We make chassis parts for motorcycle builders. A builder needs a folding side stand for a 250 kg road motorcycle, so that a rider can park it alone, on tarmac, in boots and in any weather. It bolts to the left of the frame. The rider works it with one foot. It must stay up on rough roads, and the parked weight must hold it down. If it is left down when riding off, the road must be able to push it up. An interlock switch, held by one M5 screw, must fit beside the pivot.

We need 20,000 a year at a factory cost of no more than €18. Our shop cuts, presses, machines, welds and assembles metal. Regular suppliers cover castings, forgings, tube, plastics, rubber, fasteners, springs, heat treatment and finishes.

**Frame interface (motorcycle upright, bolt axes level and crosswise)**

| Item | Size |
|---|---|
| Front M12 bolt, at the frame face | 212 mm above the road at 10° lean |
| Rear M12 bolt | 118 mm behind, 25.7 mm higher, face 44.5 mm further inboard |
| Clamp force | 25 kN per bolt |

**Targets**

| Need | Limit |
|---|---|
| Parked lean | 8 to 12° |
| Centre of foot, outboard of front frame face | at least 190 mm |
| Folded, outboard of front frame face | at most 130 mm |
| Folded, below front bolt | at most 85 mm |
| Load on foot | 800 N parked, 1,000 N rated; 1,500 N once with at most 1 mm set |
| Ground pressure at 800 N, 10° lean | at most 1.5 MPa |
| Boot force to swing it | at most 50 N |
| Kick against the stop | 300 N |
| Goes fully down by itself | from 15° short |
| Stays folded | under 5 g vertically |
| Life | 40,000 cycles |
| Salt spray, coated faces | 240 h without red rust |
| Mass | at most 1.75 kg |

## Design

## Wide when down, narrow when folded

The foot must stand 190 mm out, yet the folded stand may reach only 130 mm. With a level crosswise pivot, the foot keeps its outboard distance through the whole swing, so it misses the folded limit by 60 mm. I tilt the pivot axis 50° from the frame bolts. The leg then spreads outward as it drops and lies along the motorcycle when folded.

The pivot sits 40 mm below the front bolt and 26 mm outboard of its face. At 10° lean it is 168 mm above the road. The leg swings in a plane 40° from vertical and stops 21° forward, so its heel is 168 / (cos 40° × cos 21°) = 235 mm from the pivot. The foot takes the tip to about 270 mm. It folds rearward through 111°, the way the road would push it.

The toe peg points outboard and upward. On the other face it would hang 143 mm below the front bolt when folded, against a limit of 85 mm.

## What 1,000 N does at the pivot

- **Onto the stop:** the foot is 90 mm ahead of the pivot and 766 N acts in the plane of swing, which gives 69 N·m. The parked weight holds the leg down without the spring.
- **Across the plate:** 643 N × 252 mm + 715 N × 19 mm = 176 N·m. This prying load governs the joint.
- **In the shank:** 162 N·m where it leaves the neck, at 18.5 mm thick, is roughly 260 MPa.
- **Kick:** 300 N × 196 mm = 59 N·m, less than the rated foot load puts on the stop.

## Choices that follow

| Question | Taken | Rejected | Why |
|---|---|---|---|
| Pivot joint | Fork on the leg, round a plate tongue | Flat eye on one side | A 12 mm bolt taking the 176 N·m alone would see over 1,000 MPa |
| Leg | One forging | Bar welded to a cut fork | The weld would sit near the greatest bending; 20,000 a year pays for dies |
| Bracket | 9.53 mm plate with a local 6.35 mm stiffener | One plate of 15.9 mm | About 45 cm² more area at 6.35 mm adds 0.22 kg and uses up the mass limit |
| Return | Extension spring passing over the pivot | Torsion spring | A torsion spring pushes one way only; this leg must be held at both ends |
| Bearing | Bare steel, greased | Bush and seals | More pieces and a pressing step, against an €18 aim |

## A fork that tightening cannot clamp

The slot is 9.7 mm wide and the tongue is faced to 9.4 mm. The bolt's 11.9 mm shoulder runs in a 12 mm bore and seats on the inside of the threaded ear. It is 0.3 mm longer than slot and plain ear together, so the head never squeezes the fork. A lock nut fixes the bolt to the leg, and they turn as one.

The plain ear is 7.15 mm thick and the threaded one 9.15 mm. The tongue reaches 16.7 mm from the pivot and the slot floor lies at 18 mm. The solid root of the fork meets the stop faces with its flanks, 18 to 25 mm from the pivot.

## One spring for both ends

The anchor pin is 28 mm from the pivot and the leg's lug 151.7 mm. With 10 N/mm and 148 mm free length, the spring pulls 156 N folded, 354 N at dead centre and 315 N down. That gives about 4 N·m at either stop.

I estimate that friction can hold the leg within 12° of dead centre. Going home from 15° short therefore needs dead centre at least 27° from the lowered stop; I set it at 33°. The price is that the rider must push the leg about 45° before the spring lifts it.

The wire passes 2.7 mm above the bolt head. A long cranked hook keeps the coils beyond the head.

## A foot that lies flat

The foot bends 48° and twists 16°, so its sole lies on level road at 10° lean. About 750 mm² of flat carries 800 N at 1.1 MPa.

## Pieces and processes

| Piece | Material | Process | What it asks of the shape |
|---|---|---|---|
| Leg | 42CrMo4 | Drop forged, machined, quenched and tempered to 34 HRC, nickel-chrome plated and baked | 6° draft; fork forged solid, then slotted |
| Toe peg | 23MnB4 | Cold headed, welded to the leg, hardened and plated with it | Ball small enough to upset in two blows |
| Main plate | S500MC | Laser cut, bent, faced; drilled and reamed after welding | One thickness; relief between the bends |
| Reinforcing plate | S355 | Progressive die | One bend, rounded corners |
| Boss | C10C | Cold formed, pierced, drilled with the main plate | Plain tube |
| Anchor pin | C10C | Cold headed, groove rolled | Spigot that locates it for welding |
| Pivot bolt | 23MnB4 | Cold headed, thread rolled, hardened to class 10.9, shoulder ground, zinc plated | Undercut below the shoulder |

The main plate is too thick for our strip dies, so it is laser cut. The bracket gets 25 µm of black electrocoat after welding, with tongue faces, bore and thread masked.

Bought: an ISO 10512 M10 × 1.25 lock nut, MAG filler wire, and the spring, wound to order from 3 mm wire.

## Order of assembly

1. Set anchor pin, reinforcing plate and boss on the main plate; weld, drill, ream and coat.
2. Weld the toe peg into the leg; harden, plate and bake.
3. Grease the tongue and slide the fork over it.
4. Screw in the pivot bolt from inboard until it seats, then lock the nut at 30 N·m.
5. Fold the leg, hook the spring on the pin and pull it over the lug.

## Check against the brief

| Target | Verdict |
|---|---|
| Frame interface | Met: 13.5 mm holes; the boss makes up the rear offset and carries 25 kN at 123 MPa on its end |
| Switch | Tapped M5 hole provided beside the pivot; room for the switch body under the spring to be tested |
| Lean | Met: 10° |
| Foot outboard | Met: 218 mm, along the bolt axis |
| Folded, outboard | Met: 113 mm, at the ball of the peg |
| Folded, below bolt | Met: 72 mm, at the spring lug |
| Foot load | To be tested; estimated set 0.4 mm after 1,500 N |
| Ground pressure | Met: 1.1 MPa |
| Boot force | To be tested: 5.1 N·m / 196 mm = 26 N, perhaps 35 N with friction |
| Kick | To be tested; the peg sees 300 N × 112.5 mm / 131 mm³ = 258 MPa at its weld |
| Goes down by itself | To be tested; estimated from 20° short |
| Stays folded | Met: 4.0 N·m against 0.55 N·m of leg weight, about 7 g |
| Pushed up by the road | To be tested; it folds rearward, but must be carried past dead centre |
| Life | To be tested |
| Salt spray | To be tested |
| Mass | Met: about 1.55 kg |
| Cost | Not costed; the bare pivot, headed small pieces and one-piece leg serve it |

Weak spots I accept, and test first:

- The inside corner of the main plate at the rear stop. I estimate 580 MPa there at 1,000 N if it stayed elastic, so the skin of S500MC yields. If it cracks or the set grows, a stronger weldable grade is the first remedy.
- The slot root of the leg: an estimated 820 MPa at 1,000 N, against about 930 MPa yield. Its skin yields at 1,500 N.
- The crank of the spring's long hook: 354 N × about 9 mm / 2.65 mm³ is some 1,200 MPa. I estimate 80,000 cycles.
- The greased pivot has bare faces, and its slot play lets the foot move 2 to 3 mm.
- Away from 10° lean the sole bears on an edge.

The model that follows still lists the main plate as S355. I hold its release until that entry reads S500MC: the corner at the rear stop sees 580 × 0.8 = 464 MPa at the parked 800 N, which S355 would not take without yielding.

design.py (build123d, millimetres) builds the pieces and their assembly, and ends with product, the parts list, where each made piece names the folder of its shop programs.

FILE: design.py
from functools import cache
from math import asin, atan2, ceil, cos, degrees, radians, sin, sqrt, tan

from build123d import *


# The stand's own axes: z along the pivot toward the bolt head (inboard), x down the plate, y forward.
DOWN, DEAD_CENTRE, STOWED = 21, -12, -90  # the leg's angle at its two stops, and where the spring lies over the pivot
BEND = 50  # between the pivot and the frame bolts
RATED_LOAD, LEAN = 1000, 10  # newtons on the foot: about 800 from a parked 250 kg, proof load 1500
KICK = 300  # newtons on the toe peg, against the stop
ROAD = Vector(1, 0, 0).rotate(Axis.Y, LEAN - BEND)  # straight down, when the motorcycle is parked
LYING = Pos(0, 0, 57.7) * Rot(-4.1, -25.2, 12.5)
EDGE = 0.5


def lowered(x, y):
    """A place on the lowered leg, in the bracket's axes."""
    return tuple(Vector(x, y).rotate(Axis.Z, DOWN))[:2]


# Leg: forged sections as (x, z, slope, width, height, corner radius, twist, y)
DRAFT = 6
CLEVIS_W, CLEVIS_H, CLEVIS_L, CLEVIS_Z = 25, 30, 25, -1  # the threaded ear is the thicker, because the load pries on its tip
PEG_X, PEG_D, PEG_L, BALL_D = 196, 11, 120, 17
CLEVIS = [(x, CLEVIS_Z, 0, CLEVIS_W, CLEVIS_H, 5) for x in (0, CLEVIS_L)]
NECK = [CLEVIS[-1], (28, -0.5, 0, 24, 27, 5.5), (31, 0, 0, 21.5, 23, 7), (34, 0, 0, 19.5, 20, 8), (38, 0, 0, 18.5, 18.5, 8.7)]
SHANK = [NECK[-1], (215, 0, 0, 15.5, 15.5, 7.3)]
# The foot slopes and is twisted so that its sole, a plane through HEEL, lies flat on the road; it points back a little, toward straight outboard
SOLE, HEEL = ROAD.rotate(Axis.Z, -DOWN), Vector(235, 0, 0)
FOOT_ANGLE, TWIST = degrees(atan2(SOLE.X, SOLE.Z)), degrees(asin(-SOLE.Y))
FOOT_FROM, FOOT_TO, FOOT_W, FOOT_T, FOOT_YAW = 10, 41, 24, 7, 10


def on_sole(s, depth=0):
    """The place (x, z) that lies s along the sole from the heel, and depth inside it."""
    place = HEEL + Vector(s, 0, -depth).rotate(Axis.Y, FOOT_ANGLE)
    return place.X, place.Z


def foot_row(s, width, height):
    return *on_sole(s, height / 2), -FOOT_ANGLE, width, height, min(width, height) / 3, TWIST, (FOOT_FROM - s) * tan(radians(FOOT_YAW))


FOOT = [foot_row(FOOT_FROM, 19, 10), foot_row(FOOT_TO, FOOT_W, FOOT_T)]
TOE = [foot_row(FOOT_TO + FOOT_W / 2 * sin(a), FOOT_W * cos(a), FOOT_T * sqrt(cos(a))) for a in map(radians, range(0, 90, 14))]
KNEE = [SHANK[-1], (222.5, -0.9, -15, 16, 14.3, 6.3, 5), (230, -4.6, -34, 17.2, 11.8, 4.6, 12), FOOT[0]]
LUG = [(146.5, 3, 90, 13, 58, 6), (146.5, 9, 90, 9.5, 42, 4.4), (146.5, 14, 90, 8, 26, 3.7), (145.5, 21, 90, 7.5, 15, 3.5), (146, 28, 85, 7, 11, 3.3), (148.5, 35, 70, 7, 11, 3.3)]
LUG_THROAT, THROAT_Z = 151.7, 28
PEG_PAD = [(PEG_X, z, 90, *size) for z, *size in ((2, 11, 23, 5), (-2.5, 16.5, 22, 7.6), (-7, 18.5, 19.5, 8.6), (-10, 13, 13, 6), (-11.5, 3, 3, 1))]  # leaves a land for the fillet weld
PAD_Z, SOCKET_D, SOCKET_Z = -7, PEG_D + 0.2, -3  # the socket locates the peg for welding
SLOT_W, SLOT_END, SLOT_R = 9.7, 18, 1.5
SEAT_D, HEAD_Z, NUT_Z = 21, 12, -14  # spot faces for head and nut

# Pivot: the shoulder seats on the threaded ear, so that tightening leaves the tongue free
BORE_D, SHOULDER_D = 12, 11.9
SHOULDER_L = SLOT_W / 2 + HEAD_Z + 0.3
THREAD_D, THREAD_PITCH, THREAD_L, UNDERCUT_D, UNDERCUT_L = 10, 1.25, 25, 8.2, 2  # M10 x 1.25, two full turns past the nut, which is tightened to 30 N m
HEAD_AF, HEAD_H, HEAD_TURN, HEX_CHAMFER = 17, 7, 45, 30
NUT_AF, NUT_H, NUT_TURN, COLLAR_D, COLLAR_TOP_D, COLLAR_H = 16, 8.4, 30, 15, 12.8, 3.5  # ISO 10512

# The flat blank as corners (x, y, radius), clockwise; both ears are bent to parallel planes
K_FACTOR = 0.43
MAIN_T, MAIN_R, REAR_BEND_X, FRONT_BEND_X = 9.53, 20, -54.5, -16
TONGUE_T, SPOT_D = SLOT_W - 0.3, 42  # rolled plate varies, so the tongue is spot faced to size from the back
FACE, BACK, EAR_R, NOSE_L = TONGUE_T / 2, TONGUE_T / 2 - MAIN_T, CLEVIS_W / 2, 29
RELIEF_Y, RELIEF_W = 20, 10  # relief between the two bends
FRONT_STOP = [(*lowered(NOSE_L, EAR_R), 4), (*lowered(11.5, EAR_R), 4)]
TONGUE = [(18.5, 3, 12), (13, -EAR_R, 12)]
REAR_STOP = [(-EAR_R, -EAR_R, 5), (-EAR_R, -26, 10)]
REAR_ARM = [(-17, -45, 8), (-68, -60, 20), (-103, -67.5, 14), (-103, -37, 12), (-62, -15, 10), (-40, RELIEF_Y - RELIEF_W / 2, 10)]
RELIEF = [(FRONT_BEND_X + 3, RELIEF_Y + side * RELIEF_W / 2, 4.9) for side in (-1, 1)]
FRONT_ARM = [(-38, RELIEF_Y + RELIEF_W / 2, 15), (-61, 54, 15), (-61, 82, 12), (-39, 82, 7), (-29, 57, 15), (-10, 36, 20), (2, 33, 15), (*lowered(NOSE_L, 22), 4)]
MAIN_BLANK = FRONT_STOP + TONGUE + REAR_STOP + REAR_ARM + RELIEF + FRONT_ARM
MAIN_ARMS = [(REAR_BEND_X, -100, RELIEF_Y), (FRONT_BEND_X, RELIEF_Y, 100)]
MOUNT_D, REAR_HOLE, FRONT_HOLE = 13.5, (-87.5, -50), (-48, 68)  # ISO 273 medium clearance for two M12 bolts
SWITCH_D, SWITCH_AT = 5, (-31, -34)  # tapped M5 for an interlock switch
BOSS_D, BOSS_H = 22, 15

# Anchor pin: short, and set forward, so that the spring snaps the leg down from 33 degrees short of its stop
PIN_REACH, PIN_D, PIN_TOP = 28, 9, 27.5
PIN_X, PIN_Y, _ = Vector(-PIN_REACH, 0).rotate(Axis.Z, DEAD_CENTRE)
GROOVE_Z, GROOVE_D, GROOVE_W = 23, 7.2, 3.4
SPIGOT_D, SPIGOT_L, SPIGOT_PLAY = 8, 6, 0.1  # the rest of its hole takes the plug weld

# Reinforcing plate: bent tighter than the main plate, so that it seats on both flats; it butts against the pin, and the boss against it
BRACE_T, BRACE_R, FIT_UP = 6.35, 21.5, 0.05  # the welds bridge what the bends stray by
SETBACK = (MAIN_R + MAIN_T - BRACE_R) * tan(radians(BEND / 2))
BRACE_ARM = (REAR_BEND_X - SETBACK, -100, 0)
BUTT_X = REAR_HOLE[0] - 2 * SETBACK - radians(BEND) * (BRACE_R - MAIN_R + K_FACTOR * (BRACE_T - MAIN_T)) + BOSS_D / 2 + FIT_UP
FORK_X, FORK_W = PIN_X - PIN_D / 2 - FIT_UP, PIN_D + 1
BRACE_BLANK = [(BUTT_X, -55.5, 3.2), (BUTT_X, -45, BOSS_D / 2), (-95.5, -34.5, 3.2), (-79, -21, 15),
               (-64, -13.5, 4), (-54, -21, 5), (-46.5, -11, 3.2), (-56, -6.5, 3),  # notch
               (-38, 13, 20), (-21, 27, 20), (12, 30, 3.2), (12, 22, 3.2), (-3, 20, 15),  # finger
               *((x, PIN_Y + side * FORK_W / 2, r) for x, side, r in ((-20, 1, 10), (FORK_X, 1, PIN_D / 2), (FORK_X, -1, PIN_D / 2), (-19.5, -1, 3.2))),  # round the pin
               (-19.5, -26, 4), (-35, -27, 6), (-36.5, -35, 3.2)]  # clear of the switch screw

# MAG fillet welds: their legs, and their roots as places on the reinforcing plate's blank, or as (start, arc) round boss and pin
PLATE_FILLET, BOSS_FILLET, ROD_FILLET, RIPPLE = 4.5, 3, 3.5, 3
LONG_SEAM, CORNER_SEAM = ((-41, -37), (BUTT_X + 1, -55)), ((-19.5, -21), (-20.5, -25), (-24, -26.3))
BOSS_SEAM, BUTT_SEAM, PIN_SEAM = (80, 240), (-15, 75), (160, 130)

# Spring, drawn as stretched with the leg down; its z runs from the anchor pin to the lug
WIRE_D, COIL_R, PITCH, COILS, CONE_COILS, COIL_START = 3, 7.5, 4.4, 21.75, 2.5, 41
KINK_R, CRANK_AT, CRANK_RISE, CRANK_R = 4.5, 21, 7, 15
PIN_HOOK_R, LUG_HOOK_R, PIN_TAIL, LUG_TAIL, LUG_HOOK_TURN = 5.5, 6, 11, 5, 20
RUN_OUT = 9  # the last coil rises gently into the lug hook, no tighter than the crank is bent
ANCHOR, THROAT = Vector(PIN_X, PIN_Y, GROOVE_Z), Vector(*lowered(LUG_THROAT, 0), THROAT_Z)
SPAN = (THROAT - ANCHOR).length
FITTED_L = SPAN + GROOVE_D / 2  # inside the hooks
FREE_L, RATE = 148, 10  # wound just open, with no initial tension: pulls 155 N stowed, 315 N down and 355 N at dead centre


def blank(corners):
    """A flat outline with rounded corners."""
    with BuildSketch() as outline:
        Polygon(*[corner[:2] for corner in corners], align=None)
        for x, y, r in corners:
            fillet(outline.vertices().sort_by_distance((x, y))[0], r)
    return outline.face()


def allowance(r, t):
    return radians(BEND) * (r + K_FACTOR * t)


def flange(x, r, t):
    """Takes a blank's flange to where a bend that starts at x leaves it."""
    return Pos(x, 0, -r) * Rot(0, -BEND, 0) * Pos(allowance(r, t) - x, 0, r)


def beyond(x, y0, y1):
    """The region of a blank that a bend at x, from y0 to y1, takes down."""
    return Pos(x - 50, (y0 + y1) / 2) * Face.make_rect(100, y1 - y0)


EAR_AXIS = Vector(0, 0, 1).rotate(Axis.Y, -BEND)
REAR_EAR = Pos(0, 0, BACK) * flange(REAR_BEND_X, MAIN_R, MAIN_T) * Pos(*REAR_HOLE, MAIN_T)
FRONT_EAR = Pos(0, 0, BACK) * flange(FRONT_BEND_X, MAIN_R, MAIN_T) * Pos(*FRONT_HOLE, MAIN_T)


def bent_plate(corners, t, r, arms):
    """A blank on z = 0 whose arms (x, y0, y1) are bent down."""
    flat = blank(corners)
    with BuildPart() as plate:
        extrude(flat - [beyond(*arm) for arm in arms], t, dir=(0, 0, 1))
        for x, y0, y1 in arms:
            for share in (k / 20 for k in range(21)):
                line = x - share * allowance(r, t)
                width = (flat & Edge.make_line((line, y0), (line, y1))).bounding_box()
                with BuildSketch(Pos(x, 0, -r) * Rot(0, -BEND * share, 0) * Plane.YZ.location):
                    with Locations((width.center().Y, r + t / 2)):
                        Rectangle(width.size.Y, t)
            loft()
            extrude(flange(x, r, t) * (flat & beyond(x - allowance(r, t), y0, y1)).face(), t, dir=EAR_AXIS)
    return plate.part


@cache
def make_main_plate():
    with BuildPart() as plate:
        add(Pos(0, 0, BACK) * bent_plate(MAIN_BLANK, MAIN_T, MAIN_R, MAIN_ARMS))
        with Locations(REAR_EAR, FRONT_EAR):
            Hole(MOUNT_D / 2, MAIN_T + 1)
        Hole(BORE_D / 2)
        with BuildSketch(Plane.XY.offset(BACK)):
            Circle(SPOT_D / 2)
        extrude(amount=MAIN_T - TONGUE_T, mode=Mode.SUBTRACT)
        with Locations((PIN_X, PIN_Y)):
            Hole(SPIGOT_D / 2)
        with Locations(SWITCH_AT):
            Hole(SWITCH_D / 2)
    return plate.part


@cache
def make_reinforcing_plate():
    return bent_plate(BRACE_BLANK, BRACE_T, BRACE_R, [BRACE_ARM])


def make_boss():
    with BuildPart() as boss:
        with BuildSketch():
            Circle(BOSS_D / 2)
        extrude(amount=BOSS_H)
        chamfer(boss.edges().filter_by(GeomType.CIRCLE), EDGE)
        Hole(MOUNT_D / 2)
    return boss.part


def make_anchor_pin():
    with BuildPart() as pin:
        for d, length in ((PIN_D, PIN_TOP - FACE), (SPIGOT_D - SPIGOT_PLAY, -SPIGOT_L)):
            with BuildSketch(Plane.XY.offset(FACE)):
                Circle(d / 2)
            extrude(amount=length)
        rims = pin.edges().filter_by(GeomType.CIRCLE).sort_by(Axis.Z)
        chamfer([rims[0], rims[-1]], EDGE)
        with BuildSketch(Plane.XY.offset(GROOVE_Z)):
            Circle(PIN_D)
            Circle(GROOVE_D / 2, mode=Mode.SUBTRACT)
        extrude(amount=GROOVE_W / 2, both=True, mode=Mode.SUBTRACT)
    return pin.part


def on_brace(x, y):
    """Where a place on the underside of the reinforcing plate's blank lies in the bracket."""
    past, bend = BRACE_ARM[0] - x, allowance(BRACE_R, BRACE_T)
    rolled = min(max(past, 0), bend)
    return (Pos(BRACE_ARM[0], y, FACE - BRACE_R) * Rot(0, -BEND * rolled / bend, 0) * Pos(rolled - past, 0, BRACE_R)).position


def make_bracket_weld():
    """Each bead is a row of frozen pools along the root of its seam."""
    long_seam = Edge.make_line(*LONG_SEAM).positions([k / 10 for k in range(11)])
    seams = [(Spline([on_brace(place.X, place.Y) for place in long_seam]), PLATE_FILLET),
             (Spline([on_brace(*place) for place in CORNER_SEAM]), PLATE_FILLET),
             (REAR_EAR * CenterArc((0, 0), BOSS_D / 2, *BOSS_SEAM), BOSS_FILLET),
             (REAR_EAR * CenterArc((0, 0, BRACE_T), BOSS_D / 2, *BUTT_SEAM), BOSS_FILLET),
             (CenterArc((PIN_X, PIN_Y, FACE + BRACE_T), PIN_D / 2, *PIN_SEAM), ROD_FILLET)]
    welded = [make_main_plate(), Pos(0, 0, FACE) * make_reinforcing_plate(), REAR_EAR * make_boss(), Pos(PIN_X, PIN_Y) * make_anchor_pin()]
    with BuildPart() as weld:
        for root, leg in seams:
            steps = round(root.length / RIPPLE)
            with Locations(*(root @ (k / steps) for k in range(steps + 1))):
                Sphere(leg, rotation=(20, 30, 40))
        add(welded, mode=Mode.SUBTRACT)
    return weld.part


def make_peg_weld():
    with BuildPart() as weld:
        Cone(PEG_D / 2 + ROD_FILLET, PEG_D / 2, ROD_FILLET, align=(Align.CENTER, Align.CENTER, Align.MIN))
        Hole(PEG_D / 2)
    return weld.part


def station(x, z, slope):
    return Plane((x, 0, z), x_dir=(0, 1, 0), z_dir=(cos(radians(slope)), 0, sin(radians(slope))))


def forged_section(width, height, r, twist=0, y=0):
    """A rounded section that leans in on both sides of the parting line; where it is twisted, that line moves out to two opposite corners."""
    parting = (width / 2 - r) * twist / TWIST
    top = height / 2 + parting * tan(radians(twist))
    half = [(parting, top), (-width / 2, top - (width / 2 + parting) * tan(radians(max(twist, DRAFT)))), (-width / 2, (width / 2 - parting) * tan(radians(DRAFT)) - top)]
    with BuildSketch() as section:
        Polygon(*half, *[(-u, -v) for u, v in half], align=None)
        fillet([corner for corner in section.vertices() if abs(corner.X) > width / 2 - EDGE], r)
    return Pos(y, y * tan(radians(twist))) * section.face()


def make_forging():
    with BuildPart() as forging:
        for rows in (CLEVIS, NECK, SHANK, KNEE, FOOT, TOE, LUG, PEG_PAD):
            loft([station(*row[:3]) * forged_section(*row[3:]) for row in rows])
        # Round ends of clevis and lug
        for row, half, about in ((CLEVIS[0], Plane.YZ, Axis.Y), (LUG[-1], Plane.XZ, -Axis.X)):
            end = station(*row[:3])
            with BuildSketch(end):
                add(forged_section(*row[3:]))
                split(bisect_by=half)
            revolve(axis=about.located(end.location), revolution_arc=180)
    return forging.part


def make_leg():
    with BuildPart() as leg:
        add(make_forging())
        with BuildSketch(Plane.XZ):
            RectangleRounded(2 * SLOT_END, SLOT_W, SLOT_R)
        extrude(amount=CLEVIS_W, both=True, mode=Mode.SUBTRACT)
        # Spot faces, plain ear and peg socket, each cut outward from its floor
        for x, z, d, way in ((0, HEAD_Z, SEAT_D, 1), (0, NUT_Z, SEAT_D, -1), (0, 0, BORE_D, 1), (PEG_X, PAD_Z, SEAT_D, -1), (PEG_X, SOCKET_Z, SOCKET_D, -1)):
            with BuildSketch(Plane((x, 0, z))):
                Circle(d / 2)
            extrude(amount=way * CLEVIS_H, mode=Mode.SUBTRACT)
        Hole(THREAD_D / 2)
    return leg.part


def make_toe_peg():
    with BuildPart() as peg:
        with BuildSketch():
            Circle(PEG_D / 2)
        extrude(amount=PEG_L)
        chamfer(peg.edges().sort_by(Axis.Z)[0], EDGE)
        with Locations((0, 0, PEG_L)):
            Sphere(BALL_D / 2)
    return peg.part


def hexagon(af, height, chamfer_foot):
    """A hexagon on z = 0, with its corners chamfered at the top, and at the foot if asked."""
    drop = af / 2 * tan(radians(HEX_CHAMFER))
    with BuildPart() as block:
        with BuildSketch():
            RegularPolygon(af / 2, 6, major_radius=False)
        extrude(amount=height)
        with BuildSketch(Plane.XZ):
            Polygon((af / 2, height), (af, height - drop), (af, height), align=None)
            if chamfer_foot:
                Polygon((af / 2, 0), (af, 0), (af, drop), align=None)
        revolve(axis=Axis.Z, mode=Mode.SUBTRACT)
    return block.part


def make_pivot_bolt():
    with BuildPart() as bolt:
        add(hexagon(HEAD_AF, HEAD_H, chamfer_foot=False))
        for d, length in ((SHOULDER_D, SHOULDER_L), (UNDERCUT_D, UNDERCUT_L), (THREAD_D, THREAD_L - UNDERCUT_L)):
            with BuildSketch(bolt.faces().sort_by(Axis.Z)[0]):
                Circle(d / 2)
            extrude(amount=length)
        chamfer(bolt.edges().sort_by(Axis.Z)[0], 2 * EDGE)
    return bolt.part


def make_lock_nut():
    with BuildPart() as nut:
        add(hexagon(NUT_AF, NUT_H, chamfer_foot=True))
        with Locations((0, 0, NUT_H)):
            Cone(COLLAR_D / 2, COLLAR_TOP_D / 2, COLLAR_H, align=(Align.CENTER, Align.CENTER, Align.MIN))
        Hole(THREAD_D / 2)
    return nut.part


def make_spring():
    cone_l = CONE_COILS * PITCH
    flare = atan2(COIL_R - PIN_HOOK_R, cone_l)
    cone = Helix(PITCH / cos(flare), cone_l, PIN_HOOK_R, (0, 0, COIL_START), cone_angle=degrees(flare)).rotate(Axis.Z, 180)
    with BuildPart() as spring:
        with BuildLine() as wire:
            # Long hook on the pin, cranked over the bolt head
            tail = Line((PIN_HOOK_R, 0, PIN_TAIL), (PIN_HOOK_R, 0, PIN_HOOK_R - (GROOVE_D + WIRE_D) / 2))
            hook = TangentArc(tail @ 1, tail @ 1 - (2 * PIN_HOOK_R, 0, 0), tangent=(0, 0, -1))
            FilletPolyline(hook @ 1, hook @ 1 + (0, 0, CRANK_AT), cone @ 0 + (0, CRANK_RISE, 0), cone @ 0, radius=[CRANK_R, KINK_R])
            # Coned end and coils
            add(cone)
            for k in range(ceil(COILS)):
                coil = Helix(PITCH, PITCH * min(COILS - k, 1), COIL_R, (0, 0, COIL_START + cone_l + k * PITCH))
            # Hook on the lug, tighter than the coils so that the pull bends it less
            aside = Vector(LUG_HOOK_R, 0).rotate(Axis.Z, LUG_HOOK_TURN)
            kink = Spline(coil @ 1, aside + (0, 0, (coil @ 1).Z + RUN_OUT), tangents=(coil % 1, (0, 0, 1)))
            shank = Line(kink @ 1, aside + (0, 0, SPAN + WIRE_D / 2 - LUG_HOOK_R))
            hook = TangentArc(shank @ 1, shank @ 1 - 2 * aside, tangent=(0, 0, 1))
            Line(hook @ 1, hook @ 1 - (0, 0, LUG_TAIL))
        with BuildSketch(Plane(tail @ 0)):
            Circle(WIRE_D / 2)
        sweep(path=wire.wire())
    return spring.part


def at(*point):
    return list((LYING * Pos(*point)).position)


def along(*way):
    return list(Vector(at(*way)) - Vector(at(0, 0, 0)))


if __name__ == "__main__":
    LEG = LYING * Rot(0, 0, DOWN)
    PULL = Plane(ANCHOR, x_dir=Vector(0, 0, 1).cross(THROAT - ANCHOR), z_dir=THROAT - ANCHOR).location
    assembly = Compound(children=[
        LYING * make_main_plate(),  # Main plate-1
        LYING * Pos(0, 0, FACE) * make_reinforcing_plate(),  # Reinforcing plate-1
        LYING * REAR_EAR * make_boss(),  # Boss-1
        LYING * Pos(PIN_X, PIN_Y) * make_anchor_pin(),  # Anchor pin-1
        LYING * make_bracket_weld(),  # Bracket weld-1
        LEG * make_leg(),  # Leg-1
        LEG * Pos(PEG_X, 0, SOCKET_Z) * Rot(180, 0, 0) * make_toe_peg(),  # Toe peg-1
        LEG * Pos(PEG_X, 0, PAD_Z) * Rot(180, 0, 0) * make_peg_weld(),  # Peg weld-1
        LEG * Pos(0, 0, SHOULDER_L - SLOT_W / 2) * Rot(0, 0, HEAD_TURN) * make_pivot_bolt(),  # Pivot bolt-1
        LEG * Pos(0, 0, NUT_Z) * Rot(180, 0, NUT_TURN) * make_lock_nut(),  # Lock nut-1
        LYING * PULL * make_spring(),  # Spring-1
    ])

    INBOARD, OUTBOARD, BLACK = along(0, 0, 1), along(0, 0, -1), "#1d1f27 paint"
    GROUND = along(*-ROAD)  # the way the road pushes on the foot
    TREAD_X, TREAD_Z = on_sole((FOOT_FROM + FOOT_TO) / 2)
    FILLER = {"bought": "MAG filler wire ISO 14341 G3Si1, as laid", "material": "structural steel S355"}  # the weld beads, coated with their weldments
    BRACKET = ["Main plate-1", "Reinforcing plate-1", "Boss-1", "Anchor pin-1"]
    product = {
        "name": "Motorcycle side stand",
        "yearly": 20000,
        "part_of": "motorcycle",
        "stands": False,
        "mounted": ["Main plate-1", "Boss-1"],

        "pieces": {
            "Main plate": {"folder": "main_plate", "material": "structural steel S355", "finish": BLACK},
            "Reinforcing plate": {"folder": "reinforcing_plate", "material": "structural steel S355", "finish": BLACK},
            "Boss": {"folder": "boss", "material": "cold-heading steel C10C", "finish": BLACK},
            "Anchor pin": {"folder": "anchor_pin", "material": "cold-heading steel C10C", "finish": BLACK},
            "Leg": {"folder": "leg", "material": "alloy steel 42CrMo4", "finish": "chrome",
                    "threads": [{"male": False, "d": THREAD_D, "pitch": THREAD_PITCH, "from": [0, 0, -SLOT_W / 2], "to": [0, 0, NUT_Z]}]},
            "Toe peg": {"folder": "toe_peg", "material": "bolt steel 23MnB4", "finish": "chrome"},
            "Pivot bolt": {"folder": "pivot_bolt", "material": "bolt steel 23MnB4", "finish": "zinc steel",
                           "threads": [{"male": True, "d": THREAD_D, "pitch": THREAD_PITCH, "from": [0, 0, -SHOULDER_L - UNDERCUT_L], "to": [0, 0, -SHOULDER_L - THREAD_L]}]},
            "Lock nut": {"bought": "ISO 10512 nylon-insert lock nut M10 x 1.25, class 10, zinc plated", "finish": "zinc steel",
                         "threads": [{"male": False, "d": THREAD_D, "pitch": THREAD_PITCH, "from": [0, 0, 0], "to": [0, 0, NUT_H]}]},
            "Bracket weld": {**FILLER, "finish": BLACK},
            "Peg weld": {**FILLER, "finish": "chrome"},
            # A side stand spring, sold ready hooked; it is no stock size, and a spring maker winds it to order
            "Spring": {"bought": f"long-hook extension spring, wire {WIRE_D} EN 10270-1 DH, outside {2 * COIL_R + WIRE_D:g}, free length {FREE_L} (fitted {FITTED_L:.0f}) inside the hooks, "
                                 f"{RATE} N/mm, no initial tension, zinc plated and baked",
                       "material": "spring steel", "finish": "zinc steel"},
        },
        "bodies": {"bracket": [*BRACKET, "Bracket weld-1"],
                   "leg": ["Leg-1", "Toe peg-1", "Peg weld-1", "Pivot bolt-1", "Lock nut-1"]},
        # MAG welds: the pin is plugged from the back, the others are fillets, none on the finger's edge beside the clevis
        "joins": [["Boss-1", "Main plate-1", "weld"], ["Anchor pin-1", "Main plate-1", "weld"], ["Reinforcing plate-1", "Main plate-1", "weld"],
                  ["Reinforcing plate-1", "Boss-1", "weld"], ["Reinforcing plate-1", "Anchor pin-1", "weld"], ["Toe peg-1", "Leg-1", "weld"],
                  *(["Peg weld-1", copy, "weld"] for copy in ("Leg-1", "Toe peg-1")), *(["Bracket weld-1", copy, "weld"] for copy in BRACKET)],
        "joints": [{"name": "swing", "type": "hinge", "on": "bracket", "moves": "leg", "at": at(0, 0, 0), "axis": INBOARD, "range": [STOWED - DOWN, 0]}],
        "stops": [{"joint": "swing", "at": angle, "between": ["Leg-1", "Main plate-1"]} for angle in (STOWED - DOWN, 0)],
        "springs": [{"copy": "Spring-1", "from": ["bracket", at(*ANCHOR)], "to": ["leg", at(*THROAT)]}],
        "order": [{"put": ["Main plate-1"]},
                  {"put": ["Anchor pin-1"], "from": INBOARD, "travel": 20},
                  {"put": ["Reinforcing plate-1"], "from": INBOARD, "travel": 50},
                  {"put": ["Boss-1"], "from": along(*EAR_AXIS), "travel": 30},
                  {"put": ["Bracket weld-1"], "in_place": "poured"},
                  {"group": "leg", "steps": [{"put": ["Leg-1"]}, {"put": ["Toe peg-1"], "from": OUTBOARD, "travel": 20}, {"put": ["Peg weld-1"], "in_place": "poured"}]},
                  {"put": ["@leg"], "from": along(*lowered(1, 0), 0), "travel": 50},
                  {"put": ["Pivot bolt-1"], "from": INBOARD, "travel": 45},  # shoulder and tongue greased
                  {"put": ["Lock nut-1"], "from": OUTBOARD, "travel": 20},
                  {"put": ["Spring-1"], "from": INBOARD, "travel": 30}],  # hooked on the pin and pulled over the lug with the leg stowed
        "carries": [{"on": ["Leg-1"], "newtons": RATED_LOAD, "way": GROUND}],
        "spec": {"loads": [{"on": "Leg-1", "newtons": RATED_LOAD, "way": GROUND, "at": at(*lowered(TREAD_X, 0), TREAD_Z)},
                           {"on": "Toe peg-1", "newtons": KICK, "way": along(*lowered(0, 1), 0), "at": at(*lowered(PEG_X, 0), SOCKET_Z - PEG_L)}]},
        "show": [{"move": {"swing": DEAD_CENTRE - DOWN}, "seconds": 1.6}, {"move": {"swing": STOWED - DOWN}, "seconds": 1.2},
                 {"move": {"swing": DEAD_CENTRE - DOWN}, "seconds": 2.7}, {"move": {"swing": 0}, "seconds": 0.5}],
    }
